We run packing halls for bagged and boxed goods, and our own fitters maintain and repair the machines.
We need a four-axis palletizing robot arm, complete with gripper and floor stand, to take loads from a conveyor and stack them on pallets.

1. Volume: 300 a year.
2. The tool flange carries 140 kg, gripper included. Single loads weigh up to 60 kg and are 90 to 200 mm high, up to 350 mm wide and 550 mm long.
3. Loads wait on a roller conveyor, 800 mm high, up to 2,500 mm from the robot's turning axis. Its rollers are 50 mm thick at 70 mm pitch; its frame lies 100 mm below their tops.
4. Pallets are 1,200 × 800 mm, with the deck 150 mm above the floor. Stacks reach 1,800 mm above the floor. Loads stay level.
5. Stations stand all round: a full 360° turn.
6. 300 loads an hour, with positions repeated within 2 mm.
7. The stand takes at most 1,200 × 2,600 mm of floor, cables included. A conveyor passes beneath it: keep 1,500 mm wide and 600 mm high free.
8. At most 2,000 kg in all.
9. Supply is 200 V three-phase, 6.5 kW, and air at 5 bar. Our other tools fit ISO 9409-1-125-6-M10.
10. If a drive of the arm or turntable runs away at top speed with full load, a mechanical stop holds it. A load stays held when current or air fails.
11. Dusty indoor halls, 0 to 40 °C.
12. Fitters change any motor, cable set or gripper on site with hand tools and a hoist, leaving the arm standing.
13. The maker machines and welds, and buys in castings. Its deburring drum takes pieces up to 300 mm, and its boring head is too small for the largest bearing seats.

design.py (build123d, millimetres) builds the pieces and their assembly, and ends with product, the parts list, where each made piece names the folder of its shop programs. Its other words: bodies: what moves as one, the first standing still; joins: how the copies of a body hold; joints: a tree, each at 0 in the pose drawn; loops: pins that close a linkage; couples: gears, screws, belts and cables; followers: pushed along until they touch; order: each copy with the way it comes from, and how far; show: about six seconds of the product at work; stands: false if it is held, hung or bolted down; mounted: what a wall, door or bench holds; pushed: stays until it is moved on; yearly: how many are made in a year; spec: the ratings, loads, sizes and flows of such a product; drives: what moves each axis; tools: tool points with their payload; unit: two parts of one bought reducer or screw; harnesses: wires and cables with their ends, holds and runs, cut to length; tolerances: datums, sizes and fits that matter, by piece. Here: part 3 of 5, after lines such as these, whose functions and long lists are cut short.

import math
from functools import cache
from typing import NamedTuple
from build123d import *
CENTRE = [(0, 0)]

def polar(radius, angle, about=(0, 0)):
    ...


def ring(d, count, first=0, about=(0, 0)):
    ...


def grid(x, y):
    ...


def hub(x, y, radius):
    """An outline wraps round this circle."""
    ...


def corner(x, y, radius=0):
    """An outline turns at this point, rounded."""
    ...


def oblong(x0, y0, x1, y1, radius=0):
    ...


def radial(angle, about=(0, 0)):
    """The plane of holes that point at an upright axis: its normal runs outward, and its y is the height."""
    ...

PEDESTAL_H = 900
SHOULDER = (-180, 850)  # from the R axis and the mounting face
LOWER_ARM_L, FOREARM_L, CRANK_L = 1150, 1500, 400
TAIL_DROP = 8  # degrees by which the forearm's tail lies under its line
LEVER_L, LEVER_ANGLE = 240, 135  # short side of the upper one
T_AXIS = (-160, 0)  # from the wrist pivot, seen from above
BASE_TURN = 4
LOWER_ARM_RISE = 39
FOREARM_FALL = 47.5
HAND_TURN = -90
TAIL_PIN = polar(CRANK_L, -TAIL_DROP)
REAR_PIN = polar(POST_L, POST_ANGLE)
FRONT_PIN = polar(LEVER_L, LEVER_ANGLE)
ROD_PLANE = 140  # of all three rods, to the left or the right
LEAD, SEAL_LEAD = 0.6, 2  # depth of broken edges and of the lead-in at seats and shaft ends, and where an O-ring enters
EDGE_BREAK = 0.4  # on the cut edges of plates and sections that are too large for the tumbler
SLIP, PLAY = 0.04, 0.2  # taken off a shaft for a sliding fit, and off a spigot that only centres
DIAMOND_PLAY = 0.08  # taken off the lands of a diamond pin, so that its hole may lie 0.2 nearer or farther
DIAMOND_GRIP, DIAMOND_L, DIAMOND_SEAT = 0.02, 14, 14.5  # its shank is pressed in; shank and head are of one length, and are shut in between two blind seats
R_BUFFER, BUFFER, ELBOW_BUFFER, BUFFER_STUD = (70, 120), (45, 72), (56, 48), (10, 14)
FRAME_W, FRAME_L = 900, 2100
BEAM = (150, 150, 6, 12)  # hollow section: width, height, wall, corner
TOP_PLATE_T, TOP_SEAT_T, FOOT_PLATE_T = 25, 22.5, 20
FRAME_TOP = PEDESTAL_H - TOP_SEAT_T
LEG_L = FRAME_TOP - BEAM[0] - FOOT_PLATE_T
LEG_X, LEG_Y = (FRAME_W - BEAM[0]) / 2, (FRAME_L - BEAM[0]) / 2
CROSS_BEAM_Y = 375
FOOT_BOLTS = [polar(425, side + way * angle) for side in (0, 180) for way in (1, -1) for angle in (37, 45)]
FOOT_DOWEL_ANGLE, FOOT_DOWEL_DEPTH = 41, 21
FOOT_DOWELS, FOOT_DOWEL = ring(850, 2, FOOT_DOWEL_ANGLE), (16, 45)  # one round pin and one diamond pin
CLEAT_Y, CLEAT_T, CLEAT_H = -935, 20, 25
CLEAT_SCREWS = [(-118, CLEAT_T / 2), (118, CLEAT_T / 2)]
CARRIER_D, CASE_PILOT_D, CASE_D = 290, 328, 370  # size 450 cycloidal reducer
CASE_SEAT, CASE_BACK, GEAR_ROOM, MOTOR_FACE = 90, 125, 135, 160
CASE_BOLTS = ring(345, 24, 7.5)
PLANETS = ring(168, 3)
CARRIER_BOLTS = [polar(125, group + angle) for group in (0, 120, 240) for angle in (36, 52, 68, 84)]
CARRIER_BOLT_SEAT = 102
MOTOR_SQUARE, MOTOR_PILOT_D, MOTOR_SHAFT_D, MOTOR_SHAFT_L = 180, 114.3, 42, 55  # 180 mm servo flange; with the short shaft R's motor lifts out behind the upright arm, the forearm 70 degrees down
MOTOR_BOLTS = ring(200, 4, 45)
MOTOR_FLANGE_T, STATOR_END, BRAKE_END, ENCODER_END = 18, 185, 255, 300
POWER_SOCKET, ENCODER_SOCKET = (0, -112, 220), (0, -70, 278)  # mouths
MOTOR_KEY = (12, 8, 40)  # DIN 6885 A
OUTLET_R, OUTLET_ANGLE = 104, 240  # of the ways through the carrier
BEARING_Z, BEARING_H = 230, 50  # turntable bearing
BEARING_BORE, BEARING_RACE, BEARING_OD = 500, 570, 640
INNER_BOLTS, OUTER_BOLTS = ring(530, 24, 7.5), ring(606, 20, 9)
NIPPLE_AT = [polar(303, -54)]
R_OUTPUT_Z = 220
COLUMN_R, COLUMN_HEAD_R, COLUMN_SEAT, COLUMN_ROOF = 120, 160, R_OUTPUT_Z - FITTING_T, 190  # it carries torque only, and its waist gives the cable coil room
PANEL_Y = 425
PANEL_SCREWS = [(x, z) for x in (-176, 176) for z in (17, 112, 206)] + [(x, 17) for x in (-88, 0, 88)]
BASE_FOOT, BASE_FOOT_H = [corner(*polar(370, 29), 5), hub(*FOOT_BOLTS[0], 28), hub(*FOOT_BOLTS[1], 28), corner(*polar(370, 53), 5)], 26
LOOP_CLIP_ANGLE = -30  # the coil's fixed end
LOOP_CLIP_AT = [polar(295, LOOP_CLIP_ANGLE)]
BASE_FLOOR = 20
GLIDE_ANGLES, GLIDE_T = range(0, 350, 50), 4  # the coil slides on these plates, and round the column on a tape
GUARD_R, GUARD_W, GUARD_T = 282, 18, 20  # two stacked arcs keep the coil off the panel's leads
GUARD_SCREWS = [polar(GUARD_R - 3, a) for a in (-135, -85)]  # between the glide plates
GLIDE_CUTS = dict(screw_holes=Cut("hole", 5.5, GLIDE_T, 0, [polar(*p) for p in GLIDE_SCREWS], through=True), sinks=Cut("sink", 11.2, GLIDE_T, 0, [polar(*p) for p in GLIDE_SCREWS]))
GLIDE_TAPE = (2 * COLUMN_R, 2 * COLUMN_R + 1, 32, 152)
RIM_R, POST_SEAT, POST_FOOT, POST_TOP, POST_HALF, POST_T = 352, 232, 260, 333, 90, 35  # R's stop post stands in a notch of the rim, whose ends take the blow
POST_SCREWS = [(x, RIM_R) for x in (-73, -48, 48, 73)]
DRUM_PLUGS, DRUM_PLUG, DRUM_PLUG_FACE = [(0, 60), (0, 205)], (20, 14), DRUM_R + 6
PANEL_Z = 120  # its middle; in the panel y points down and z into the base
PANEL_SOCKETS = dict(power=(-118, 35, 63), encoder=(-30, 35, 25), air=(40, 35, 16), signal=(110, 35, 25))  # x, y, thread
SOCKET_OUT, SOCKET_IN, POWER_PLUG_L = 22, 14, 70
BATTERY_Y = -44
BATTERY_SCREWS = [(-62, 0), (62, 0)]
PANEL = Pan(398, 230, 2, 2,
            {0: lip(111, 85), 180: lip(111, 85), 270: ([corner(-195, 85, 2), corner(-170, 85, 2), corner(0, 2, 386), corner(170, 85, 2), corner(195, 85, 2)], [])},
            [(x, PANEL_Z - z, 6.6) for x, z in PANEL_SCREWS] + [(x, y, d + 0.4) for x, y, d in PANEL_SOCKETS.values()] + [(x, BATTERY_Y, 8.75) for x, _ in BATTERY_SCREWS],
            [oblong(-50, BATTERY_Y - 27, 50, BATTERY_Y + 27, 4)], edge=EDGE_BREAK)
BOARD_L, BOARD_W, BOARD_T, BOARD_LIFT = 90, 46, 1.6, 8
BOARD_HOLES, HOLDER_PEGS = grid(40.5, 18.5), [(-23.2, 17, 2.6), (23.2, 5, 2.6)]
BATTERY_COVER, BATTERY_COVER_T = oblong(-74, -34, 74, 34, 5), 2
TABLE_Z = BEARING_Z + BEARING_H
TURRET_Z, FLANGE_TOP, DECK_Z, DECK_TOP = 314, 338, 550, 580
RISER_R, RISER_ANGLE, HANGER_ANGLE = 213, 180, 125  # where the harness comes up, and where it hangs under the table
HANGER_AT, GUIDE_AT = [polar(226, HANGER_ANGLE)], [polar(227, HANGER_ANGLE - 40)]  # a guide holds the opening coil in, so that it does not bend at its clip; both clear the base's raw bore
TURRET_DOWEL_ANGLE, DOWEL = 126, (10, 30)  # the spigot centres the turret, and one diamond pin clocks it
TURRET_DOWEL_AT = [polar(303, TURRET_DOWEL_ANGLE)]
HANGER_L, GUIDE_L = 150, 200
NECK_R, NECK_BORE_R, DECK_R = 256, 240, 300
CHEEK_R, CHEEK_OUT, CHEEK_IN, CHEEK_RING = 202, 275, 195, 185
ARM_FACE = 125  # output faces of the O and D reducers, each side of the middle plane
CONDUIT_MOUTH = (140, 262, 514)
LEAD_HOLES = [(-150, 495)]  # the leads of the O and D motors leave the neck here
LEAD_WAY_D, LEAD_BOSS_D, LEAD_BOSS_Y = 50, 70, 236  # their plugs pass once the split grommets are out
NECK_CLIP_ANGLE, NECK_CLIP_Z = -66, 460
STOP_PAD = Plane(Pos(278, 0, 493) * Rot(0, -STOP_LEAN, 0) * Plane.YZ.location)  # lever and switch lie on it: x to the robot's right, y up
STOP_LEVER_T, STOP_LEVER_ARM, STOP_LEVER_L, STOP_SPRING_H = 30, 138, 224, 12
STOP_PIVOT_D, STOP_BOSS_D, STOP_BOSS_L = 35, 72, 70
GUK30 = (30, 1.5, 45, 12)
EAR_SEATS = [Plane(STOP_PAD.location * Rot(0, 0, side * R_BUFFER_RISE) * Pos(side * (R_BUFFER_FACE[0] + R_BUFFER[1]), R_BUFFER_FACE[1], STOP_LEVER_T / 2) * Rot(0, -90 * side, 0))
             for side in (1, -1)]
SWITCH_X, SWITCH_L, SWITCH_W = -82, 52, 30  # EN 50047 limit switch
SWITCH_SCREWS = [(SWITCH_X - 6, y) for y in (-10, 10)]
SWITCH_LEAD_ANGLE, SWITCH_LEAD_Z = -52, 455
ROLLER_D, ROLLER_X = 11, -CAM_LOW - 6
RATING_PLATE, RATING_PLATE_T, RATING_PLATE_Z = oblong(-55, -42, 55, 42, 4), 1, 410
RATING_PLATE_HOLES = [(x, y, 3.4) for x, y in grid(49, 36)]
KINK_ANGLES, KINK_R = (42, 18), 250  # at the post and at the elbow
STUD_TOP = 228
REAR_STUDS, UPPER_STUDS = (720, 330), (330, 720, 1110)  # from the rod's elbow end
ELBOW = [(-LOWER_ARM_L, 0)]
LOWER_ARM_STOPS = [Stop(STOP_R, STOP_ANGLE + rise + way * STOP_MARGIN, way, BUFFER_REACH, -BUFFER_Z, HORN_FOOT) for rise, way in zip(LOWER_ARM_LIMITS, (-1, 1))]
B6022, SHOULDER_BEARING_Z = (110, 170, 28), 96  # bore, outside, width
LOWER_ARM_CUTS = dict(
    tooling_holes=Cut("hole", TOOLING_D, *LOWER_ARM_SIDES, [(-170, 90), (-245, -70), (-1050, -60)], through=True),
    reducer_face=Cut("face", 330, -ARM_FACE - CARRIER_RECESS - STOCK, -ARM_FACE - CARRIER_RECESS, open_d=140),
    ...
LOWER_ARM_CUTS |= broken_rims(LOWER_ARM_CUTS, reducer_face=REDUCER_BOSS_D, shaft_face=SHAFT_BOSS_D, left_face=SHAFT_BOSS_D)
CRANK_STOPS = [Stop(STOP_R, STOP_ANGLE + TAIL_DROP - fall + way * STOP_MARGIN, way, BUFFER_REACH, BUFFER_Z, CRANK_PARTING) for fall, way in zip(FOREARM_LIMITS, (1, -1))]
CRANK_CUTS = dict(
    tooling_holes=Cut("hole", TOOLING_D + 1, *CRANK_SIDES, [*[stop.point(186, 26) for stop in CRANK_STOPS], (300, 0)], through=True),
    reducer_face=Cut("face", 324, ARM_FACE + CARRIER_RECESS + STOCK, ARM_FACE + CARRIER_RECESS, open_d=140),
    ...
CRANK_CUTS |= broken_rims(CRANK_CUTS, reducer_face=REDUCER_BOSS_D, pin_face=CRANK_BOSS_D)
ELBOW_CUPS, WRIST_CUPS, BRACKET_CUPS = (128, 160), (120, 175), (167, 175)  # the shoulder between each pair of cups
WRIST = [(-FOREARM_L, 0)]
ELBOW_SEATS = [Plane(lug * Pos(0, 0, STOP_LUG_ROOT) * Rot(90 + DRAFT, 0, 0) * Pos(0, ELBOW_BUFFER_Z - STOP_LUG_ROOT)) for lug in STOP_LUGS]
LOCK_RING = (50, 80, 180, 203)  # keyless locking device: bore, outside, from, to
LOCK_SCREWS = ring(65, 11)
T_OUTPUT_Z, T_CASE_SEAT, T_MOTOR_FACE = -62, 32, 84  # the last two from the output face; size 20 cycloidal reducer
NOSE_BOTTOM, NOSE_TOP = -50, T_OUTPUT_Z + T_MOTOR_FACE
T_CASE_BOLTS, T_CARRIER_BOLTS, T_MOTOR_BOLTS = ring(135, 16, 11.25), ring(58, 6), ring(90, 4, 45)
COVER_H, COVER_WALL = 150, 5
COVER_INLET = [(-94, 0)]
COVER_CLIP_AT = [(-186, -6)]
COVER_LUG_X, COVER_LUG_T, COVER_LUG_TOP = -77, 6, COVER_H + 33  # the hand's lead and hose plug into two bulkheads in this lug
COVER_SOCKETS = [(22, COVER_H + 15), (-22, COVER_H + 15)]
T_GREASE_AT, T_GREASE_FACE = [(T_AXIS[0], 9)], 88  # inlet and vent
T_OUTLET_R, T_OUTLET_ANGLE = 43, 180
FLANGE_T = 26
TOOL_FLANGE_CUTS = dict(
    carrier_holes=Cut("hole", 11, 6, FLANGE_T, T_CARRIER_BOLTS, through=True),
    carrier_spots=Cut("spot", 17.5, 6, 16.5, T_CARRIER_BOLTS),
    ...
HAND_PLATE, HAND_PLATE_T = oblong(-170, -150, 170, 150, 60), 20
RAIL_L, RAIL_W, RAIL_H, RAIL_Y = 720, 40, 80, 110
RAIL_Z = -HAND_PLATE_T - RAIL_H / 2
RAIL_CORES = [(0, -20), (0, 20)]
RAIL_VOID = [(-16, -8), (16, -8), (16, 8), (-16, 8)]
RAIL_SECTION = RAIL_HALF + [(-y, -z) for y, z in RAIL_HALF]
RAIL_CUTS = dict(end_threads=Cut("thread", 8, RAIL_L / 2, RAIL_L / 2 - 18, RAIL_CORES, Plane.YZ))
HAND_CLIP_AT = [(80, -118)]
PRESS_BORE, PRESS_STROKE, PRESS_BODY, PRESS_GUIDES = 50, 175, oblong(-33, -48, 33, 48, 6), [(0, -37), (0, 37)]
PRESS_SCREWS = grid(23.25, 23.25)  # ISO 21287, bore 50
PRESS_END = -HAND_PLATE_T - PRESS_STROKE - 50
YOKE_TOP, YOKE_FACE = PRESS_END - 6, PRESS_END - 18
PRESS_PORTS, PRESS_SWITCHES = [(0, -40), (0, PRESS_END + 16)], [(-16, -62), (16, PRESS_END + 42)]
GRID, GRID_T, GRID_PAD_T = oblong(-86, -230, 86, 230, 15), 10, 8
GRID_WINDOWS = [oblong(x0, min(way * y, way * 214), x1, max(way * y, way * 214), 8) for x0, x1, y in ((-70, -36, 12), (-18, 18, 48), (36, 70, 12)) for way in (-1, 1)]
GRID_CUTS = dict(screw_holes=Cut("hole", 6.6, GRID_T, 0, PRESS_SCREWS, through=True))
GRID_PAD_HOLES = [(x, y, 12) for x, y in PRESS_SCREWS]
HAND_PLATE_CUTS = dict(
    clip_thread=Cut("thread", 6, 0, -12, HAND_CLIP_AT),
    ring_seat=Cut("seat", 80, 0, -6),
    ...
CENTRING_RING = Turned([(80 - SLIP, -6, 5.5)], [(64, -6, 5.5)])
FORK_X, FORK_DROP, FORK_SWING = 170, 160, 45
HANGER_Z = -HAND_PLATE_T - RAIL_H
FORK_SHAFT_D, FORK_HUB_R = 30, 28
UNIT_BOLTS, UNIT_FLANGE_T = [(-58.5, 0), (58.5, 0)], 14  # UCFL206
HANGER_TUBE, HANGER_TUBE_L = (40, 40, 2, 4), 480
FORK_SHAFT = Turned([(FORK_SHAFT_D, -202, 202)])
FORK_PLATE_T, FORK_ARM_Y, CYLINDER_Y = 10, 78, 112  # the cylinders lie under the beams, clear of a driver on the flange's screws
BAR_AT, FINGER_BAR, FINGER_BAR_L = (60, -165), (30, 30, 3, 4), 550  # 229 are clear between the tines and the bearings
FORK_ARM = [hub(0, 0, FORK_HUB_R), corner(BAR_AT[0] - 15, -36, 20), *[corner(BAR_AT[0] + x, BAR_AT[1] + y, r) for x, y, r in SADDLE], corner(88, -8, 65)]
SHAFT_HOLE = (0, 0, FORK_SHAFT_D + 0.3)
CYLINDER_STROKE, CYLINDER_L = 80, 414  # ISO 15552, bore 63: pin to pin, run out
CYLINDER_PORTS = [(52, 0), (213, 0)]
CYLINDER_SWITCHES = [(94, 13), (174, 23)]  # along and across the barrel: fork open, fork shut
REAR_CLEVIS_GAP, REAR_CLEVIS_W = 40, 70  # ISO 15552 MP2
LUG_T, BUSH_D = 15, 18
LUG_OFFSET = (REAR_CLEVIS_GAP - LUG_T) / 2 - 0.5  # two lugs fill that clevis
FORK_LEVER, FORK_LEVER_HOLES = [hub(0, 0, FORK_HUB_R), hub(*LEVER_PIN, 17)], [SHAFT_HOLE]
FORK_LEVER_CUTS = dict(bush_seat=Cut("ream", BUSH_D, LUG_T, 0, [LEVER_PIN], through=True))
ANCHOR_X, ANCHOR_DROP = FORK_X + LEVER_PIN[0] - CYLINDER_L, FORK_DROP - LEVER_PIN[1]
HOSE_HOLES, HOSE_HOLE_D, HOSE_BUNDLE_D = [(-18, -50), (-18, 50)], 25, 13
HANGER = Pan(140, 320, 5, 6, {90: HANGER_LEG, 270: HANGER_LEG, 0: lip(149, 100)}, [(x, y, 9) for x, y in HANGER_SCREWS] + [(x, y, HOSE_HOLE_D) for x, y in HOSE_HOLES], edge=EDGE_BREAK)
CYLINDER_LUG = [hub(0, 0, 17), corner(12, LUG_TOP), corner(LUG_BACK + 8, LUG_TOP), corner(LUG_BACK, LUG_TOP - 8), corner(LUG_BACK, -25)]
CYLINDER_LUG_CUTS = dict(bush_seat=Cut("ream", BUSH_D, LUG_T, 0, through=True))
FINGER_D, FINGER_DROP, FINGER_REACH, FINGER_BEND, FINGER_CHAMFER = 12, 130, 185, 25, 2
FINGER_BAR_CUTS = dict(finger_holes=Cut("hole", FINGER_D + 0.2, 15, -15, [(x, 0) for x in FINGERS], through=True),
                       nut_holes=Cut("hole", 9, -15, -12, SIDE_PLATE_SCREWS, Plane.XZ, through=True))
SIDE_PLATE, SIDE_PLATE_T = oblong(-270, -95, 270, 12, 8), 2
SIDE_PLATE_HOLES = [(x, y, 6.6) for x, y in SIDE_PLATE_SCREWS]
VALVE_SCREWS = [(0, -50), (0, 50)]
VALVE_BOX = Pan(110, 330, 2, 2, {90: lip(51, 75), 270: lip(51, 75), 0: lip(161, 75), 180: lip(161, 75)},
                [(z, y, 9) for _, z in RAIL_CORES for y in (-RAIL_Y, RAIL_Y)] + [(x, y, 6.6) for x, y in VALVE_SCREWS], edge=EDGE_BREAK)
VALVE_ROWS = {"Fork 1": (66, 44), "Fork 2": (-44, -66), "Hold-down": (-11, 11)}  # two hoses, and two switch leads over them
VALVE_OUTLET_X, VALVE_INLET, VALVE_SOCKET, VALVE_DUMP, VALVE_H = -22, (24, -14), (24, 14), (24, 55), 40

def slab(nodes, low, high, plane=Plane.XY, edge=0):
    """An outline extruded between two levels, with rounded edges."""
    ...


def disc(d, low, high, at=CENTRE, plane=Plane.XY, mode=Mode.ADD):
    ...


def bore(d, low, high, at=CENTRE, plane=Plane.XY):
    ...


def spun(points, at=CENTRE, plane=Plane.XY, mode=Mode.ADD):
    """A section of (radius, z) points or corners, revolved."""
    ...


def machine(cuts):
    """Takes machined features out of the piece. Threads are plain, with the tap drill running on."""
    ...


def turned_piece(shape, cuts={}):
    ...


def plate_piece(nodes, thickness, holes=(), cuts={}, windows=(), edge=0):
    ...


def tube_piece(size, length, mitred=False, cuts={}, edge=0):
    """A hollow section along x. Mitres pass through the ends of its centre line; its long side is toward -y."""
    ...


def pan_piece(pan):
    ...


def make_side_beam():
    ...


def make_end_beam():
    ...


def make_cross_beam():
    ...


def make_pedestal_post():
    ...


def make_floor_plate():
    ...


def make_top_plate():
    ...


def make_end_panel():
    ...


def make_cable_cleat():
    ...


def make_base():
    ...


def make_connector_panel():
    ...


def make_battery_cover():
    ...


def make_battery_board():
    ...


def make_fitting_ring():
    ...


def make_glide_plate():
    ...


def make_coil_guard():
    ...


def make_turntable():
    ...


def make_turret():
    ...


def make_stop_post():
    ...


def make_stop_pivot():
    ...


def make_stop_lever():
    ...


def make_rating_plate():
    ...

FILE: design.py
# ================================================================ hand

def make_hand_plate():
    with BuildPart() as part:
        add(Pos(0, 0, -HAND_PLATE_T) * plate_piece(HAND_PLATE, HAND_PLATE_T, edge=EDGE_BREAK))
        machine(HAND_PLATE_CUTS)
    return part.part


def make_centring_ring():
    return turned_piece(CENTRING_RING)


def make_hand_beam():
    with BuildPart() as part:
        with BuildSketch(Plane.YZ):
            Polygon(*RAIL_SECTION, align=None)
            Polygon(*RAIL_VOID, align=None, mode=Mode.SUBTRACT)
            with Locations(*RAIL_CORES):
                Circle(3.4, mode=Mode.SUBTRACT)
        extrude(amount=RAIL_L / 2, both=True)
        chamfer([edge for end in part.faces().filter_by(Plane.YZ) for edge in end.outer_wire().edges()], EDGE_BREAK)
        machine(RAIL_CUTS)
    return part.part


def make_hanger():
    return pan_piece(HANGER)


def make_hanger_tube():
    return tube_piece(HANGER_TUBE, HANGER_TUBE_L, edge=EDGE_BREAK)


def make_cylinder_lug():
    return plate_piece(CYLINDER_LUG, LUG_T, cuts=CYLINDER_LUG_CUTS)


def make_fork_shaft():
    return turned_piece(FORK_SHAFT)


def make_fork_arm():
    return plate_piece(FORK_ARM, FORK_PLATE_T, [SHAFT_HOLE])


def make_fork_lever():
    return plate_piece(FORK_LEVER, LUG_T, FORK_LEVER_HOLES, FORK_LEVER_CUTS)


def make_tine_bar():
    return tube_piece(FINGER_BAR, FINGER_BAR_L, cuts=FINGER_BAR_CUTS, edge=EDGE_BREAK)


def make_tine():
    with BuildPart() as part:
        with BuildLine(Plane.XZ) as path:
            FilletPolyline((0, 0), (0, -FINGER_DROP), (-FINGER_REACH, -FINGER_DROP), radius=FINGER_BEND)
        with BuildSketch():
            Circle(FINGER_D / 2)
        sweep(path=path.line)
        chamfer(part.faces().filter_by(GeomType.PLANE).edges(), FINGER_CHAMFER)
    return part.part


def make_side_plate():
    return plate_piece(SIDE_PLATE, SIDE_PLATE_T, SIDE_PLATE_HOLES, edge=EDGE_BREAK)


def make_hold_down_grid():
    return plate_piece(GRID, GRID_T, cuts=GRID_CUTS, windows=GRID_WINDOWS, edge=EDGE_BREAK)


def make_hold_down_pad():
    return plate_piece(GRID, GRID_PAD_T, GRID_PAD_HOLES, windows=GRID_WINDOWS)


def make_valve_box():
    return pan_piece(VALVE_BOX)


# ================================================================ bought parts, to their catalogue sizes

KEY_SIZE = {3: 2.5, 4: 3, 5: 4, 6: 5, 8: 6, 10: 8, 12: 10, 14: 12, 16: 14, 20: 17}
HEAD_D = {3: 5.5, 4: 7, 5: 8.5, 6: 10, 8: 13, 10: 16, 12: 18, 14: 21, 16: 24, 20: 30}


def hexagon(across_flats, low, high, mode=Mode.ADD):
    add(slab([corner(*p) for p in ring(across_flats / math.cos(math.pi / 6), 6)], low, high), mode=mode)


@cache
def make_cap_screw(d, length):
    with BuildPart() as part:
        spun([(0, -length), (d / 2 - 0.5, -length), (d / 2, 0.5 - length), (d / 2, 0), (HEAD_D[d] / 2, 0), (HEAD_D[d] / 2, 0.9 * d), (0.44 * HEAD_D[d], d), (0, d)])
        hexagon(KEY_SIZE[d], 0.45 * d, d, Mode.SUBTRACT)
    return part.part


def make_countersunk_screw(length=20):
    with BuildPart() as part:
        spun([(0, -length), (2.5, -length), (2.5, -3.1), (5.6, 0), (0, 0)])
        hexagon(3, -2.2, 0, Mode.SUBTRACT)
    return part.part


def make_pan_screw():
    with BuildPart() as part:
        spun([(0, -10), (3, -10), (3, 0), (6, 0), corner(6, 4.6, 2.5), (0, 4.6)])
        with Locations(Pos(0, 0, 4), Pos(0, 0, 4) * Rot(0, 0, 90)):
            Box(6.5, 1.2, 4, mode=Mode.SUBTRACT)
    return part.part


def make_disc_springs(height):
    """Three in series, as fitted."""
    inside, outside, t, step = 18, 35.5, 2, height / 3
    return make_revolved((outside, 0), (outside, t), (inside + 1, step), (outside, 2 * step - t), (outside, 2 * step + t), (inside + 1, height), (inside, height),
                         (inside, height - t), (outside - 1, 2 * step), (inside, step + t), (inside, step - t), (outside - 1, 0))


def make_buffer(d, length):
    r, stud = d / 2, BUFFER_STUD[0] / 2
    return make_revolved((0, -BUFFER_STUD[1]), (stud, -BUFFER_STUD[1]), (stud, 0), corner(r, 0, 2), corner(r, length, 3), (0, length))


def make_dowel(d, length):
    r, lead = d / 2, d / 10
    return make_revolved((0, 0), (r - lead, 0), (r, lead), (r, length - lead), (r - lead, length), (0, length))


def make_diamond_pin(d):
    """Its shank lies under z = 0. Its head bears on two narrow lands, and is free along x."""
    with BuildPart() as head:
        add(Pos(0, 0, -DIAMOND_L) * make_dowel(d - DIAMOND_PLAY, 2 * DIAMOND_L))
        add(slab([corner(x * d, y * d) for x, y in ((0.38, 0), (0, 0.66), (-0.38, 0), (0, -0.66))], 0, DIAMOND_L), mode=Mode.INTERSECT)
    shank_r = (d + DIAMOND_GRIP) / 2
    with BuildPart() as part:
        spun([(0, -DIAMOND_L), (shank_r - LEAD, -DIAMOND_L), (shank_r, LEAD - DIAMOND_L), (shank_r, 0), (0, 0)])
        add(head.part)
    return part.part


def make_nylon_insert_nut():
    with BuildPart() as part:
        hexagon(21, 0, 12.8)
        spun([(0, 12.8), (9.8, 12.8), corner(9.8, 17, 1.5), (0, 17)])
        bore(14, 0, 17)
    return part.part


@cache
def make_nut(d, across_flats, height):
    with BuildPart() as part:
        hexagon(across_flats, 0, height)
        bore(d, 0, height)
    return part.part


@cache
def make_revolved(*section):
    with BuildPart() as part:
        spun(section)
    return part.part


def make_ring(inside, outside, low, high):
    return make_revolved((inside / 2, low), (outside / 2, low), (outside / 2, high), (inside / 2, high))


@cache
def make_o_ring(inside, cord):
    with BuildPart() as part:
        Torus((inside + cord) / 2, cord / 2)
    return part.part


@cache
def make_key(width, height, length):
    """It lies along z, on x = 0."""
    with BuildPart() as part:
        with BuildSketch(Plane.YZ):
            SlotOverall(length, width, rotation=90)
        extrude(amount=height)
    return part.part


@cache
def make_lock_nut(d, pitch, outside, thickness):
    with BuildPart() as part:
        crown = thickness - 4  # it is rolled over the nylon ring
        spun([(d / 2, 0), (outside / 2 - 5, 0), (outside / 2, 3), (outside / 2, crown), (outside / 2 - 4, crown), corner(outside / 2 - 4, thickness, 2), (d / 2, thickness)])
        with PolarLocations(outside / 2, 4):
            Box(6, 7, 2 * thickness, mode=Mode.SUBTRACT)
    return part.part


def raceway(b, z):
    return 0.36 * b.outside + 0.14 * b.bore - 3 + 0.26 * z


def make_cup(b):
    return make_revolved((raceway(b, 0), 0), corner(b.outside / 2, 0, 1.5), (b.outside / 2, b.cup), (raceway(b, b.cup), b.cup))


def make_cone(b):
    """The inner ring with its set of rollers."""
    front, rib, back = b.width - b.cone, b.bore / 2 + 0.2 * (b.outside - b.bore), b.cup - 0.5
    return make_revolved((b.bore / 2, front), (rib - 3, front), (rib - 3, front + 4), (raceway(b, front + 1) - 0.04, front + 1), (raceway(b, back) - 0.04, back),
                         (rib, back + 2), (rib, b.width), corner(b.bore / 2, b.width, b.corner))


def make_lip_seal(shaft, outside, width):
    r, rim = shaft / 2, outside / 2
    return make_revolved((r + 2.5, 0), (rim, 0), (rim, width - 1), (rim - 0.7, width), (rim - 2.5, width), (rim - 2.5, 3), (r + 3.5, 3), (r + 3.5, width - 1), (r + 2, width - 1), (r, width - 3))


def make_circlip(p):
    with BuildPart() as part:
        disc(p.groove_d, p.faces[0] - p.clip_t, p.faces[0])
        bore(p.outside - 7, 0, p.faces[0], [(1, 0)])
        add(slab(oblong(0, -4, p.groove_d, 4), 0, p.faces[0]), mode=Mode.SUBTRACT)
    return part.part


def make_rod_bearing(p, outer):
    """The inner ring is drawn with its rollers or balls, which lie in the outer ring's hollow race."""
    (low, high), rim = p.faces, (p.bore + p.outside) / 4 + 0.04 * outer
    seat = (p.outside if outer else p.bore) / 2
    return make_revolved(corner(seat, low, 1), (rim, low), (rim, low + 3), (rim + 2, low + 3), (rim + 3, ROD_PLANE), (rim + 2, high - 3), (rim, high - 3), (rim, high), corner(seat, high, 1))


def make_shoulder_bearing(outer):
    """The inner ring is drawn with its balls."""
    inside, outside, width = B6022
    seat, rim = (outside if outer else inside) / 2, (inside + outside) / 4 + 5 + 0.04 * outer
    return make_revolved(corner(seat, 0, 2), (rim, 0), (rim, 6), (rim + 4, width / 2), (rim, width - 6), (rim, width), corner(seat, width, 2))


def make_turntable_inner_ring():
    with BuildPart() as part:
        add(make_ring(BEARING_BORE, BEARING_RACE - 2, 0, BEARING_H))
        spun([polar(14, a, (BEARING_RACE / 2 - 2, BEARING_H / 2)) for a in (0, 90, 180, 270)])  # the crossed rollers
        bore(13.5, 0, BEARING_H, INNER_BOLTS)
        bore(20, BEARING_H - 13, BEARING_H, INNER_BOLTS)
    return part.part


def make_turntable_outer_ring():
    with BuildPart() as part:
        add(make_ring(BEARING_RACE + 2, BEARING_OD, 0, BEARING_H))
        spun([polar(14.06, a, (BEARING_RACE / 2 - 2, BEARING_H / 2)) for a in (0, 90, 180, 270)], mode=Mode.SUBTRACT)
        bore(12, 0, BEARING_H, OUTER_BOLTS)
        bore(5, BEARING_H / 2, BEARING_H, NIPPLE_AT)
    return part.part


def make_reducer_case():
    pilot, inside = (CASE_PILOT_D - SLIP) / 2, CARRIER_D / 2 + 0.03
    with BuildPart() as part:
        spun([(inside, 8), (pilot - 1, 8), (pilot, 9), (pilot, CASE_SEAT), (CASE_D / 2, CASE_SEAT), (CASE_D / 2, CASE_BACK), (pilot, CASE_BACK),
              (pilot, 127.2), (pilot - 2.3, 127.2), (pilot - 2.3, 131), (pilot, 131), (pilot, 134), (inside, 134), (inside, 84), (inside + 6, 84), (inside + 6, 36), (inside, 36)])
        bore(13.5, CASE_SEAT, CASE_BACK, CASE_BOLTS)
    return part.part


def make_reducer_carrier():
    with BuildPart() as part:
        disc(CARRIER_D - SLIP, 0, 112)
        disc(CARRIER_D + 7, 36.05, 59, [(2, 0)])  # the two cycloid discs, half a turn apart
        disc(CARRIER_D + 7, 61, 83.95, [(-2, 0)])
        disc(36, 112, 133, PLANETS)  # crankshafts and their spur gears
        disc(104, 116, 131, PLANETS)
        bore(64, 45, 112)
        bore(10, 0, 112, ring(2 * OUTLET_R, 3))
        bore(17.5, 0, 112, CARRIER_BOLTS)
        bore(26, CARRIER_BOLT_SEAT, 112, CARRIER_BOLTS)
    return part.part


def make_input_gear(d, shaft_d, low, shaft_end, high, screw, key):
    with BuildPart() as part:
        disc(d, low, high)
        bore(shaft_d + 0.02, shaft_end, high)
        bore(screw + 0.6, low, high)
        add(slab(oblong(0, -key[0] / 2, shaft_d / 2 + 0.4 * key[1] + 0.2, key[0] / 2), shaft_end, high), mode=Mode.SUBTRACT)
    return part.part


MOTOR_KEY_AT = Pos(MOTOR_SHAFT_D / 2 - 0.6 * MOTOR_KEY[1], 0, MOTOR_KEY[2] / 2 + 3 - MOTOR_SHAFT_L)
T_SOCKETS = [(48, -10, 45), (48, 10, 45)]  # power, encoder
T_MOTOR_KEY, T_MOTOR_KEY_AT = (5, 5, 20), Pos(4, 0, -17)


def make_motor_stator():
    half = MOTOR_SQUARE / 2
    with BuildPart() as part:
        add(slab(oblong(-half, -half, half, half, 12), 0, STATOR_END))
        with PolarLocations(MOTOR_SQUARE * 0.62, 4, 45):
            add(slab(oblong(-24, -17, 40, 17, 14), MOTOR_FLANGE_T, STATOR_END), mode=Mode.SUBTRACT)
        disc(MOTOR_PILOT_D - SLIP, -6, 0)
        bore(13.5, 0, MOTOR_FLANGE_T, MOTOR_BOLTS)
        bore(45.06, -6, STATOR_END)
        bore(112, 28, STATOR_END - 15)
    return part.part


def make_motor_brake():
    with BuildPart() as part:
        add(slab([corner(*p) for p in ring(184, 8, 22.5)], STATOR_END, BRAKE_END, edge=3))
        disc(44, 80, -POWER_SOCKET[1], [(0, POWER_SOCKET[2])], Plane.XZ)
        bore(26, STATOR_END, BRAKE_END)
        bore(126, 204.5, 213.5)
    return part.part


def make_motor_encoder():
    with BuildPart() as part:
        spun([(28, BRAKE_END), (55, BRAKE_END), corner(53, ENCODER_END, 8), (0, ENCODER_END), (0, ENCODER_END - 20), (28, ENCODER_END - 20)])
        disc(27, 45, -ENCODER_SOCKET[1], [(0, ENCODER_SOCKET[2])], Plane.XZ)
    return part.part


def make_motor_rotor():
    with BuildPart() as part:
        for d, low, high in ((MOTOR_SHAFT_D, -MOTOR_SHAFT_L, -5), (45, -5, STATOR_END - 0.1), (110, 33, STATOR_END - 20), (25, 180, 270), (120, 205, 213), (50, 268, 270)):
            disc(d, low, high)
        bore(10, -MOTOR_SHAFT_L, 22 - MOTOR_SHAFT_L)
        add(MOTOR_KEY_AT * make_key(*MOTOR_KEY), mode=Mode.SUBTRACT)
    return part.part


def make_wrist_reducer_case():
    with BuildPart() as part:
        spun([(50.03, 5), (61.98, 5), (61.98, 12), (72.5, 12), (72.5, T_CASE_SEAT), (61.98, T_CASE_SEAT), (61.98, 56), (60.1, 56), (60.1, 59.4), (61.98, 59.4), (61.98, 63),
              (50.03, 63), (50.03, 40), (54, 40), (54, 18), (50.03, 18)])
        bore(6.6, 12, T_CASE_SEAT, T_CASE_BOLTS)
    return part.part


def make_wrist_reducer_carrier():
    with BuildPart() as part:
        disc(100, 0, 52)
        disc(105, 18.05, 28.5, [(1, 0)])
        disc(105, 29.5, 39.95, [(-1, 0)])
        disc(33, 52, 61, ring(57, 2))
        bore(24, 34, 52)
        bore(32, 0, 6)
        bore(5, 0, 52, [polar(T_OUTLET_R, T_OUTLET_ANGLE)])
        bore(10, 0, 19, T_CARRIER_BOLTS)
    return part.part


def make_wrist_motor_stator():
    with BuildPart() as part:
        add(slab(oblong(-40, -40, 40, 40, 6), 0, 76))
        with PolarLocations(50, 4, 45):
            add(slab(oblong(-12, -9, 20, 9, 7), 8, 76), mode=Mode.SUBTRACT)
        disc(70 - SLIP, -3, 0)
        spun([(0, 76), (33, 76), corner(33, 108, 4), (0, 108)])  # encoder
        add(slab(oblong(38, -20, 56, 20, 2), 22, T_SOCKETS[0][2]))
        bore(7, 0, 8, T_MOTOR_BOLTS)
        bore(17.06, -3, 80)
        bore(47, 14, 56)
    return part.part


def make_wrist_motor_rotor():
    with BuildPart() as part:
        for d, low, high in ((14, -30, -2), (17, -2, 79.9), (46, 17, 53)):
            disc(d, low, high)
        bore(5, -30, -18)
        add(T_MOTOR_KEY_AT * make_key(*T_MOTOR_KEY), mode=Mode.SUBTRACT)
    return part.part


def make_locking_device():
    with BuildPart() as part:
        add(make_ring(*LOCK_RING))
        bore(8, *LOCK_RING[2:], LOCK_SCREWS)
    return part.part


def make_grease_nipple():
    with BuildPart() as part:
        spun([(0, -5.5), (3, -5.5), (3, 3), (2.2, 6), (3.25, 8), (2.2, 10.5), (0, 10.5)])
        hexagon(7, 0, 3)
    return part.part


def make_grease_plug():
    with BuildPart() as part:
        spun([(0, -10), (5, -10), (5, 0), (7.5, 0), (7.5, 4), (0, 4)])
        hexagon(5, -1, 4, Mode.SUBTRACT)
    return part.part


PLUNGER_AT = [(0, SWITCH_W / 2)]


def make_limit_switch():
    with BuildPart() as part:
        add(slab(oblong(SWITCH_X - SWITCH_L, -SWITCH_W / 2, SWITCH_X, SWITCH_W / 2, 2), 0, SWITCH_W))
        disc(24, SWITCH_X, SWITCH_X + 20, PLUNGER_AT, Plane.YZ)
        bore(8.1, SWITCH_X + 12, SWITCH_X + 20, PLUNGER_AT, Plane.YZ)
        bore(12.1, SWITCH_X + 2, SWITCH_X + 12, PLUNGER_AT, Plane.YZ)
        bore(4.3, 0, SWITCH_W, SWITCH_SCREWS)
    return part.part


def make_switch_plunger():
    with BuildPart() as part:
        disc(8, SWITCH_X + 12, ROLLER_X - 3, PLUNGER_AT, Plane.YZ)
        disc(12, SWITCH_X + 8, SWITCH_X + 12, PLUNGER_AT, Plane.YZ)
        disc(ROLLER_D, SWITCH_W / 2 - 2, SWITCH_W / 2 + 2, [(ROLLER_X, 0)])
    return part.part


@cache
def make_panel_socket(thread):
    """Its flange lies on z = 0, outside the panel."""
    r = thread / 2
    return make_revolved((0, -SOCKET_OUT), (r - 1, -SOCKET_OUT), (r - 1, -4), (r + 5, -4), (r + 5, 0), (r, 0), (r, SOCKET_IN), (0, SOCKET_IN))


def make_power_shell(thread, depth):
    """A plug or a back shell: it screws over the socket, whose end lies on z = 0."""
    return make_revolved((0, 0), (thread / 2, 0), (thread / 2, -depth), (34, -depth), (34, 14), (30, 16), (30, 45), (22, 55), (22, POWER_PLUG_L), (0, POWER_PLUG_L))


def make_grommet(cable, hole, length):
    return make_revolved((cable / 2, -length), (hole / 2, -length), (hole / 2, 0), (hole / 2 + 3, 0), (hole / 2 + 3, 3), (cable / 2, 3))


def make_conduit_gland():
    with BuildPart() as part:
        hexagon(46, 0, 8)
        spun([(0, -13), (16, -13), (16, 8), (22.5, 8), (22.5, 30), (0, 30)])
        bore(26, -13, 4)
        bore(CONDUIT_D, 4, 30)
    return part.part


def clip_centre(d):
    return d / 2 + 13, 0, d / 2 + 2


@cache
def make_p_clip(d):
    """Its screw stands on the origin, and the cable runs along y."""
    x, _, z = clip_centre(d)
    with BuildPart() as part:
        add(slab(oblong(-8, -7.5, x, 7.5, 3), 0, 2.5))
        disc(d + 3.6, -8, 8, [(x, z)], Plane.XZ)
        bore(d, -8, 8, [(x, z)], Plane.XZ)
        bore(6.4, 0, 2.5)
    return part.part


def make_harness_pillar():
    with BuildPart() as part:
        hexagon(16, 0, HANGER_L)
        disc(10, -16, 0)
        bore(6, HANGER_L - 14, HANGER_L)
    return part.part

def make_guide_pillar():
    with BuildPart() as part:
        disc(10, -16, 0)
        disc(16, 0, GUIDE_L - 12)
        hexagon(13, GUIDE_L - 12, GUIDE_L)
    return part.part


def make_earth_stud():
    """The ring terminal lies between its collar and its nut."""
    with BuildPart() as part:
        disc(6, -14, 13)
        hexagon(13, 0, 4)
        hexagon(10, 5.5, 10.5)
    return part.part


def make_slot_nut():
    with BuildPart() as part:
        add(slab([corner(y, z) for y, z in ((-5, -10.8), (5, -10.8), (8.5, -6.8), (8.5, -4), (-8.5, -4), (-8.5, -6.8))], -11, 11, Plane.YZ))
        bore(8, -11, -4)
    return part.part


def make_bearing_unit():
    with BuildPart() as part:
        add(slab([hub(*UNIT_BOLTS[1], 15.5), hub(0, 0, 40), hub(*UNIT_BOLTS[0], 15.5), hub(0, 0, 40)], 0, UNIT_FLANGE_T))
        spun([(0, UNIT_FLANGE_T), (39, UNIT_FLANGE_T), corner(38, 31, 3), (0, 31)])
        bore(40, 0, 31)
        bore(52, 10, 26)
        bore(16, 0, UNIT_FLANGE_T, UNIT_BOLTS)
    return part.part


SET_SCREWS = [Rot(0, 0, angle) * Pos(20, 0, 35.2) * Rot(0, 90, 0) for angle in (210, 330)]


def make_bearing_insert():
    with BuildPart() as part:
        spun([(FORK_SHAFT_D / 2, 2.1), (19.96, 2.1), (19.96, 10.05), (25.96, 10.05), (25.96, 25.95), (19.96, 25.95), (19.96, 40.2), (FORK_SHAFT_D / 2, 40.2)])
        for place in SET_SCREWS:
            bore(6, -7, 0, plane=Plane(place))
    return part.part


def make_set_screw(d, length):
    with BuildPart() as part:
        spun([(0, -length), (d / 2 - 1, -length), (d / 2, 1 - length), (d / 2, 0), (0, 0)])
        hexagon(d / 2, -0.4 * length, 0, Mode.SUBTRACT)
    return part.part


RIVET_NUT_HEAD = 1.5


def make_rivet_nut():
    """As set in a wall of 3."""
    return make_revolved((3, -11.2), (4.5, -11.2), (4.5, -4.6), (6, -4.6), (6, -3), (4.5, -3), (4.5, 0), (6.5, 0), (6.5, RIVET_NUT_HEAD), (3.6, RIVET_NUT_HEAD), (3.6, -4.7), (3, -4.7))


CLEVIS_GAP, CLEVIS_HALF, PISTON_X = 8, 16, (155, 193)
BANJO_D, BANJO_H, BANJO_HOSE = 19, 20, 12  # swivelling flow controls
CHECK_H, PILOT_D, PILOT_AT = 34, 6, (-65.5, -6)  # on the forks' cylinders a piloted check valve at the rear port, a tee at the front one, and the pipe between them, clear of the hoses
SENSOR = (28, 6, 5)
FORK_SENSORS = [Pos(x, -35, z) * Rot(90, 0, 0) for x, z in CYLINDER_SWITCHES]
PRESS_SENSORS = [Plane.YZ.location * Pos(y, z, 33) * Rot(0, 0, 90) for y, z in PRESS_SWITCHES]


def cylinder_switch():
    with BuildPart() as part:
        Box(*SENSOR, align=(Align.CENTER, Align.CENTER, Align.MIN))
    return part.part


def clevis(x, toward, slot):
    half = math.copysign(CLEVIS_HALF, toward)
    add(slab([hub(x, 0, CLEVIS_HALF), corner(x + toward, -half), corner(x + toward, half)], -CLEVIS_HALF, CLEVIS_HALF))
    add(slab(oblong(x - slot, -slot, x + slot, slot), -CLEVIS_GAP, CLEVIS_GAP), mode=Mode.SUBTRACT)
    bore(16, -CLEVIS_HALF, CLEVIS_HALF, [(x, 0)])


def make_cylinder_barrel():
    with BuildPart() as part:
        for side in (-1, 1):
            add(slab([hub(0, 0, CLEVIS_HALF), corner(21, -CLEVIS_HALF), corner(21, CLEVIS_HALF)], side * REAR_CLEVIS_GAP / 2, side * REAR_CLEVIS_W / 2))
        bore(16, -REAR_CLEVIS_W / 2, REAR_CLEVIS_W / 2)
        for half, low, high in ((37.5, 21, 72.5), (35, 72.5, 192.5), (37.5, 192.5, 233)):
            add(slab(oblong(-half, -half, half, half, 8), low, high, Plane.YZ))
        disc(45, 233, 260, plane=Plane.YZ)
        disc(BANJO_D, 37.5, 37.5 + CHECK_H, CYLINDER_PORTS, Plane.XZ)
        disc(PILOT_D, CYLINDER_PORTS[0][0], CYLINDER_PORTS[1][0], [PILOT_AT], Plane.YZ)
        add([place * cylinder_switch() for place in FORK_SENSORS])
        bore(63, PISTON_X[0] - CYLINDER_STROKE, PISTON_X[1], plane=Plane.YZ)
        bore(20.06, PISTON_X[1], 260, plane=Plane.YZ)
    return part.part


def make_cylinder_rod():
    with BuildPart() as part:
        clevis(CYLINDER_L, -64, 32)  # ISO 8140
        disc(20, PISTON_X[1], CYLINDER_L - 64, plane=Plane.YZ)
        disc(62.9, *PISTON_X, plane=Plane.YZ)
    return part.part


def make_clevis_pin(half):
    r, groove, tip = 8 - SLIP / 2, -half - 0.2, -half - 5
    return make_revolved((0, tip), (r - LEAD, tip), (r, tip + LEAD), (r, groove - 1.4), (6, groove - 1.4), (6, groove), (r, groove), (r, half), (10, half), (10, half + 3), (0, half + 3))


def make_clevis_circlip():
    with BuildPart() as part:
        disc(23, 0, 1.3)
        bore(12, 0, 1.3)
        add(slab(oblong(0, -5.2, 12, 5.2), 0, 1.3), mode=Mode.SUBTRACT)
    return part.part


PRESS_PISTON = (-HAND_PLATE_T - 24, -HAND_PLATE_T - 12)


def make_hold_down_barrel():
    with BuildPart() as part:
        add(slab(PRESS_BODY, PRESS_END, -HAND_PLATE_T))
        disc(BANJO_D, 33, 33 + BANJO_H, PRESS_PORTS, Plane.YZ)
        add([place * cylinder_switch() for place in PRESS_SENSORS])
        bore(PRESS_BORE, PRESS_PISTON[0] - PRESS_STROKE, PRESS_PISTON[1])
        bore(16.06, PRESS_END, PRESS_PISTON[1] - 1, CENTRE + PRESS_GUIDES)
        bore(8, -HAND_PLATE_T - 18, -HAND_PLATE_T, PRESS_SCREWS)
    return part.part


def make_hold_down_rod():
    """The piston, its rod, the two guide rods and their yoke."""
    with BuildPart() as part:
        add(slab(PRESS_BODY, YOKE_FACE, YOKE_TOP))
        disc(16, YOKE_TOP, PRESS_PISTON[1] - 3, CENTRE + PRESS_GUIDES)
        disc(PRESS_BORE - 0.1, *PRESS_PISTON)
        bore(6, YOKE_FACE, YOKE_TOP, PRESS_SCREWS)
    return part.part


def make_valve_block():
    places = [y for row in VALVE_ROWS.values() for y in row]
    with BuildPart() as part:
        add(slab(oblong(-36, -78, 36, 78, 4), 0, VALVE_H))
        disc(14, VALVE_H, VALVE_H + 12, [*[(VALVE_OUTLET_X, y) for y in places], VALVE_INLET, VALVE_SOCKET])
        disc(8, VALVE_H, VALVE_H + 12, [(0, y) for y in places])
        disc(20, VALVE_H, VALVE_H + 22, [VALVE_DUMP])
        bore(6, 0, 14, VALVE_SCREWS)
    return part.part


# ================================================================ where everything stands

OVER = Rot(180, 0, 0)
ABOUT = Rot(0, 180, 0)  # the same thing on the robot's right
SIDE_VIEW, END_VIEW = Plane.XZ.location, Plane.YZ.location
BOTH_WAYS = [Rot(0, 0, 0), Rot(0, 0, 180)]

ON_FLOOR = Rot(0, 0, BASE_TURN)
ON_BASE = ON_FLOOR * Pos(0, 0, PEDESTAL_H)
ON_PANEL = ON_BASE * Pos(0, -PANEL_Y - PANEL.thickness, PANEL_Z) * Rot(-90, 0, 0)
ON_BATTERY_COVER = ON_PANEL * Pos(0, BATTERY_Y, -BATTERY_COVER_T)
ON_CLEAT = ON_FLOOR * Pos(0, CLEAT_Y, FRAME_TOP + CLEAT_H)
ON_TURRET = Pos(0, 0, PEDESTAL_H)
TURRET_SIDE = ON_TURRET * SIDE_VIEW
ON_STOP_LEVER = ON_TURRET * STOP_PAD.location
ON_RATING_PLATE = TURRET_SIDE * Pos(0, RATING_PLATE_Z, -CHEEK_OUT) * ABOUT
AT_SHOULDER = TURRET_SIDE * Pos(*SHOULDER)
AT_ELBOW = AT_SHOULDER * Pos(*polar(LOWER_ARM_L, 180 - LOWER_ARM_RISE))
AT_WRIST = AT_ELBOW * Pos(*polar(FOREARM_L, 180 + FOREARM_FALL))
LEAN = Rot(0, 0, -LOWER_ARM_RISE)
ON_LOWER_ARM = AT_SHOULDER * LEAN
ON_ELBOW_SHAFT = AT_ELBOW * LEAN
ON_CRANK = AT_SHOULDER * Rot(0, 0, FOREARM_FALL - TAIL_DROP)
ON_FOREARM = AT_ELBOW * Rot(0, 0, FOREARM_FALL)
ON_FOREARM_TIP = ON_FOREARM * Pos(*WRIST[0])
ON_DRIVE_ROD = AT_SHOULDER * Pos(*polar(CRANK_L, FOREARM_FALL - TAIL_DROP)) * LEAN
ON_REAR_ROD = AT_SHOULDER * Pos(*REAR_PIN) * LEAN
ON_UPPER_ROD = AT_ELBOW * Pos(*FRONT_PIN) * Rot(0, 0, FOREARM_FALL)
ON_LEVER = AT_WRIST * Rot(0, 0, LEVER_ANGLE)
ON_HOUSING = Pos(AT_WRIST.position)
ON_T_DRIVE = ON_HOUSING * Pos(*T_AXIS, T_OUTPUT_Z)
ON_T_MOTOR = ON_T_DRIVE * Pos(0, 0, T_MOTOR_FACE)
ON_HAND = ON_T_DRIVE * Pos(0, 0, -FLANGE_T) * Rot(0, 0, HAND_TURN)
ON_VALVE_BOX = ON_HAND * Pos(RAIL_L / 2 + VALVE_BOX.thickness, 0, RAIL_Z) * Rot(0, -90, 0)
ON_VALVES = ON_VALVE_BOX * Pos(0, 0, VALVE_BOX.thickness + VALVE_H + 12)  # the mouths of their fittings

DRIVES = [ON_TURRET * Pos(0, 0, R_OUTPUT_Z) * Rot(0, 0, 90), AT_SHOULDER * ABOUT * Pos(0, 0, ARM_FACE), AT_SHOULDER * Pos(0, 0, ARM_FACE)]  # R, O, D
CARRIERS = [ON_BASE * Pos(0, 0, R_OUTPUT_Z), ON_LOWER_ARM * OVER * Pos(0, 0, ARM_FACE), ON_CRANK * Pos(0, 0, ARM_FACE)]
MOTORS = [drive * Pos(0, 0, MOTOR_FACE) for drive in DRIVES]
LARGE_PINS = [ON_CRANK * Pos(CRANK_L, 0), ON_FOREARM * Pos(*TAIL_PIN)]
REAR_PINS = [AT_SHOULDER * Pos(*REAR_PIN) * ABOUT, AT_ELBOW * Pos(*REAR_PIN) * ABOUT]
SMALL_PINS = [AT_ELBOW * Pos(*FRONT_PIN) * ABOUT, ON_LEVER * Pos(LEVER_L, 0) * ABOUT]
CAPS = [ON_FOREARM_TIP, AT_ELBOW * ABOUT, ON_LEVER * ABOUT]
T_GREASE_PLUGS = [AT_WRIST * Pos(*T_GREASE_AT[0]) * way for way in (Rot(0, 0, 0), ABOUT)]
GLIDES = [ON_BASE * Pos(0, 0, BASE_FLOOR) * Rot(0, 0, turn) for turn in GLIDE_ANGLES]
R_BUFFERS = [ON_TURRET * seat.location for seat in EAR_SEATS]
ON_FORWARD_BUFFER, *BUFFERS = [link * stop.seat.location for link, stops in ((ON_LOWER_ARM, LOWER_ARM_STOPS), (ON_CRANK, CRANK_STOPS)) for stop in stops]
ELBOW_BUFFERS = [ON_FOREARM * seat.location for seat in ELBOW_SEATS]
OUTLETS = [(ON_LOWER_ARM, LOWER_ARM_CUTS["outlet_thread"]), (ON_CRANK, CRANK_CUTS["outlet_thread"]), (ON_HAND, TOOL_FLANGE_CUTS["outlet_thread"])]
DRAIN_PLUGS = [ON_BASE * Pos(0, 0, COLUMN_ROOF) * OVER] + [link * c.plane.location * Pos(*c.at[0], c.mouth) for link, c in OUTLETS]
HALVES = [ON_HAND * way for way in BOTH_WAYS]
HANGERS = [half * Pos(FORK_X, 0, HANGER_Z) * OVER for half in HALVES]
FORKS = [half * Pos(FORK_X, 0, HANGER_Z - FORK_DROP) for half in HALVES]
BARS = [fork * Pos(BAR_AT[0], 0, BAR_AT[1]) * Rot(0, 0, 90) for fork in FORKS]
BAR_FACES = [bar * SIDE_VIEW * ABOUT * Pos(0, 0, FINGER_BAR[0] / 2) for bar in BARS]
UNITS = [fork * SIDE_VIEW * way * Pos(0, 0, HANGER.width / 2) for fork in FORKS for way in (Rot(0, 0, 0), ABOUT)]
CYLINDERS = [half * Pos(ANCHOR_X, CYLINDER_Y, HANGER_Z - ANCHOR_DROP) * SIDE_VIEW for half in HALVES]
LUGS = [cylinder * Pos(0, 0, side * LUG_OFFSET) for cylinder in CYLINDERS for side in (-1, 1)]
ROD_ENDS = [cylinder * Pos(CYLINDER_L, 0) for cylinder in CYLINDERS]
HOSE_GROMMETS = [HANGERS[0] * Pos(x, y) * OVER for x, y in HOSE_HOLES]

CONDUIT_D, LOOP_D, HAND_LEAD_D = 38, 48, 19
STUDS = ([ON_REAR_ROD * Pos(*ELBOW[0]) * Rot(0, 0, KINK_ANGLES[1]) * Pos(along, 0) * Rot(0, 0, -90) * OVER for along in REAR_STUDS]
         + [ON_UPPER_ROD * Pos(-along, 0) * Rot(0, 0, -90) * OVER for along in UPPER_STUDS])
CONDUIT_CLIPS = [stud * Pos(0, 0, STUD_TOP) for stud in STUDS]
ON_PILLAR = ON_TURRET * Pos(*HANGER_AT[0], TABLE_Z + 3) * Rot(0, 0, HANGER_ANGLE + 175) * OVER
LOOP_CLIPS = [ON_BASE * Pos(*LOOP_CLIP_AT[0], BASE_FLOOR) * Rot(0, 0, LOOP_CLIP_ANGLE), ON_PILLAR * Pos(0, 0, HANGER_L)]
HAND_CLIPS = [ON_HOUSING * Pos(*COVER_CLIP_AT[0], NOSE_TOP + COVER_H) * Rot(0, 0, 90), ON_HAND * Pos(*HAND_CLIP_AT[0])]
NECK_CLIP = ON_TURRET * radial(NECK_CLIP_ANGLE).location * Pos(0, NECK_CLIP_Z, NECK_BORE_R - 0.12) * OVER * Rot(0, 0, -90)
WRIST_SOCKETS = [ON_HOUSING * Pos(0, 0, NOSE_TOP) * END_VIEW * Pos(y, z, COVER_LUG_X) for y, z in COVER_SOCKETS]  # signals, air
LEAD_GROMMETS = [TURRET_SIDE * Pos(*LEAD_HOLES[0]) * way * Pos(0, 0, LEAD_BOSS_Y) for way in (ABOUT, Rot(0, 0, 0))]
SMALL_GROMMETS = [ON_HOUSING * Pos(*COVER_INLET[0], NOSE_TOP + COVER_H), ON_TURRET * radial(SWITCH_LEAD_ANGLE).location * Pos(0, SWITCH_LEAD_Z, NECK_R)]
ON_GLAND = ON_TURRET * Pos(*CONDUIT_MOUTH) * END_VIEW
SOCKETS = {name: ON_PANEL * Pos(x, y) for name, (x, y, _) in PANEL_SOCKETS.items()}


def each(piece, frames, z=0, points=CENTRE):
    """Copies of a piece at each point of a pattern, in each frame."""
    return [frame * Pos(x, y, z) * piece for frame in (frames if isinstance(frames, list) else [frames]) for x, y in points]


def pair(frame, shoulder):
    """Two taper roller bearings, back to back on a shoulder."""
    return [frame * Pos(0, 0, shoulder[0]) * OVER, frame * Pos(0, 0, shoulder[1])]


ELBOW_BEARINGS = pair(ON_FOREARM, ELBOW_CUPS)
PIVOT_BEARINGS = pair(ON_FOREARM_TIP, WRIST_CUPS) + pair(AT_ELBOW * ABOUT, BRACKET_CUPS)

if __name__ == "__main__":
    screw = make_cap_screw
    assembly = Compound(children=[
        *each(make_side_beam(), [ON_FLOOR * way * Pos(LEG_X, 0) * Rot(0, 0, 90) for way in BOTH_WAYS], FRAME_TOP - BEAM[1] / 2),  # Side beam
        *each(make_end_beam(), [ON_FLOOR * way * Pos(0, -LEG_Y) for way in BOTH_WAYS], FRAME_TOP - BEAM[1] / 2),  # End beam
        *each(make_cross_beam(), [ON_FLOOR * way * Pos(0, -CROSS_BEAM_Y) for way in BOTH_WAYS], FRAME_TOP - BEAM[1] / 2),  # Cross beam
        *each(make_pedestal_post(), [ON_FLOOR * Pos(x, y, FOOT_PLATE_T + LEG_L / 2) * Rot(0, 90, 0) for x, y in grid(LEG_X, LEG_Y)]),  # Pedestal post
        *each(make_floor_plate(), ON_FLOOR, 0, grid(LEG_X, LEG_Y)),  # Floor plate
        *each(make_end_panel(), [ON_FLOOR * way * Pos(0, -FRAME_L / 2, FRAME_TOP - BEAM[1]) * SIDE_VIEW for way in BOTH_WAYS]),  # End panel
        ON_FLOOR * Pos(0, 0, FRAME_TOP) * make_top_plate(),  # Top plate-1
        *each(make_cable_cleat(), [ON_CLEAT * SIDE_VIEW * OVER, ON_CLEAT * SIDE_VIEW], -CLEAT_T / 2),  # Cable cleat
        *each(make_ring(6.4, 12, 0, 1.6), ON_CLEAT, CLEAT_H, [(x, 0) for x, _ in CLEAT_SCREWS]),  # Cleat washer
        *each(screw(6, 60), ON_CLEAT, CLEAT_H + 1.6, [(x, 0) for x, _ in CLEAT_SCREWS]),  # Cleat screw

        ON_BASE * make_base(),  # Base-1
        *each(make_dowel(*FOOT_DOWEL), ON_BASE, -FOOT_DOWEL_DEPTH, FOOT_DOWELS[:1]),  # Base dowel
        ON_BASE * Pos(*FOOT_DOWELS[1]) * Rot(0, 0, FOOT_DOWEL_ANGLE) * make_diamond_pin(FOOT_DOWEL[0]),  # Base diamond pin-1
        *each(make_ring(21, 37, 0, 3), ON_BASE, BASE_FOOT_H, FOOT_BOLTS),  # Base washer
        *each(screw(20, 50), ON_BASE, BASE_FOOT_H + 3, FOOT_BOLTS),  # Base screw
        ON_BASE * Pos(0, 0, BEARING_Z) * make_turntable_inner_ring(),  # Turntable bearing inner ring-1
        ON_TURRET * Pos(0, 0, BEARING_Z) * make_turntable_outer_ring(),  # Turntable bearing outer ring-1
        *each(screw(12, 60), ON_BASE, TABLE_Z - 13, INNER_BOLTS),  # Inner ring screw
        ON_BASE * Pos(0, RIM_R + POST_T / 2) * SIDE_VIEW * make_stop_post(),  # Stop post-1
        *each(screw(12, 60), ON_BASE, POST_FOOT, POST_SCREWS),  # Stop post screw
        ON_BASE * Pos(0, 0, COLUMN_SEAT) * make_fitting_ring(),  # Fitting ring-1
        *each(make_set_screw(*DRUM_PLUG), ON_BASE * END_VIEW, DRUM_PLUG_FACE, DRUM_PLUGS),  # Drum plug
        *each(make_glide_plate(), GLIDES),  # Glide plate
        *each(make_countersunk_screw(16), GLIDES, GLIDE_T, GLIDE_CUTS["sinks"].at),  # Glide screw
        ON_BASE * make_ring(*GLIDE_TAPE),  # Glide tape-1
        *each(make_coil_guard(), [ON_BASE, ON_BASE * Pos(0, 0, GUARD_T)], BASE_FLOOR + GLIDE_T),  # Coil guard
        *each(screw(6, 60), ON_BASE, BASE_FLOOR + GLIDE_T + 2 * GUARD_T + 1.6, GUARD_SCREWS),  # Guard screw
        *each(make_ring(6.4, 12, 0, 1.6), ON_BASE, BASE_FLOOR + GLIDE_T + 2 * GUARD_T, GUARD_SCREWS),  # Guard washer
        ON_PANEL * make_connector_panel(),  # Connector panel-1
        *each(screw(6, 12), ON_BASE * SIDE_VIEW, PANEL_Y + PANEL.thickness, PANEL_SCREWS),  # Panel screw
        SOCKETS["power"] * make_panel_socket(63),  # Power socket-1
        SOCKETS["power"] * OVER * Pos(0, 0, SOCKET_OUT) * make_power_shell(61, 14),  # Power plug-1
        SOCKETS["power"] * Pos(0, 0, SOCKET_IN) * make_power_shell(63, 5.5),  # Power back shell-1
        SOCKETS["encoder"] * make_panel_socket(25),  # Encoder socket-1
        SOCKETS["signal"] * make_panel_socket(25),  # Signal socket-1
        *each(make_panel_socket(16), [SOCKETS["air"], WRIST_SOCKETS[1]]),  # Air bulkhead
        *each(make_nut(63, 70, 6), SOCKETS["power"], PANEL.thickness),  # Power socket nut
        *each(make_nut(25, 30, 3.5), [SOCKETS["encoder"], SOCKETS["signal"]], PANEL.thickness),  # Signal socket nut
        *each(make_nut(16, 19, 2.8), SOCKETS["air"], PANEL.thickness),  # Air bulkhead nut
        *each(make_revolved((3, -0.9), (4.37, -0.9), (4.37, 0), (5.5, 0), (5.5, 4), (3, 4)), ON_PANEL * Pos(0, BATTERY_Y), PANEL.thickness, BATTERY_SCREWS),  # Clinch nut
        ON_BATTERY_COVER * make_battery_cover(),  # Battery cover-1
        *each(make_pan_screw(), ON_BATTERY_COVER * OVER, 0, BATTERY_SCREWS),  # Battery cover screw
        *each(make_ring(3, 4.2, 0, BOARD_LIFT), ON_BATTERY_COVER, 0, BOARD_HOLES),  # Standoff
        ON_BATTERY_COVER * Pos(0, 0, BOARD_LIFT) * make_battery_board(),  # Battery board-1
        *each(screw(3, 6), ON_BATTERY_COVER, BOARD_LIFT + BOARD_T, BOARD_HOLES),  # Board screw

        ON_TURRET * make_turntable(),  # Turntable-1
        ON_TURRET * make_turret(),  # Turret-1
        ON_TURRET * Pos(*TURRET_DOWEL_AT[0], TURRET_Z) * Rot(0, 0, TURRET_DOWEL_ANGLE) * make_diamond_pin(DOWEL[0]),  # Turret diamond pin-1
        *each(screw(12, 90), ON_TURRET, FLANGE_TOP, OUTER_BOLTS),  # Turret screw
        ON_RATING_PLATE * make_rating_plate(),  # Rating plate-1
        *each(screw(3, 6), ON_RATING_PLATE, RATING_PLATE_T, [hole[:2] for hole in RATING_PLATE_HOLES]),  # Rating plate screw
        *each(make_grease_nipple(), ON_TURRET, FLANGE_TOP, NIPPLE_AT),  # Grease nipple
        ON_STOP_LEVER * make_limit_switch(),  # Limit switch-1
        ON_STOP_LEVER * make_switch_plunger(),  # Limit switch plunger-1
        *each(screw(4, 40), ON_STOP_LEVER, SWITCH_W, SWITCH_SCREWS),  # Switch screw
        ON_STOP_LEVER * make_stop_lever(),  # Stop lever-1
        ON_STOP_LEVER * Pos(0, 0, STOP_LEVER_T) * make_disc_springs(STOP_SPRING_H),  # Friction spring-1
        ON_STOP_LEVER * make_stop_pivot(),  # Stop pivot-1
        *each(make_lock_nut(*GUK30), ON_STOP_LEVER * OVER, STOP_BOSS_L),  # Stop lock nut
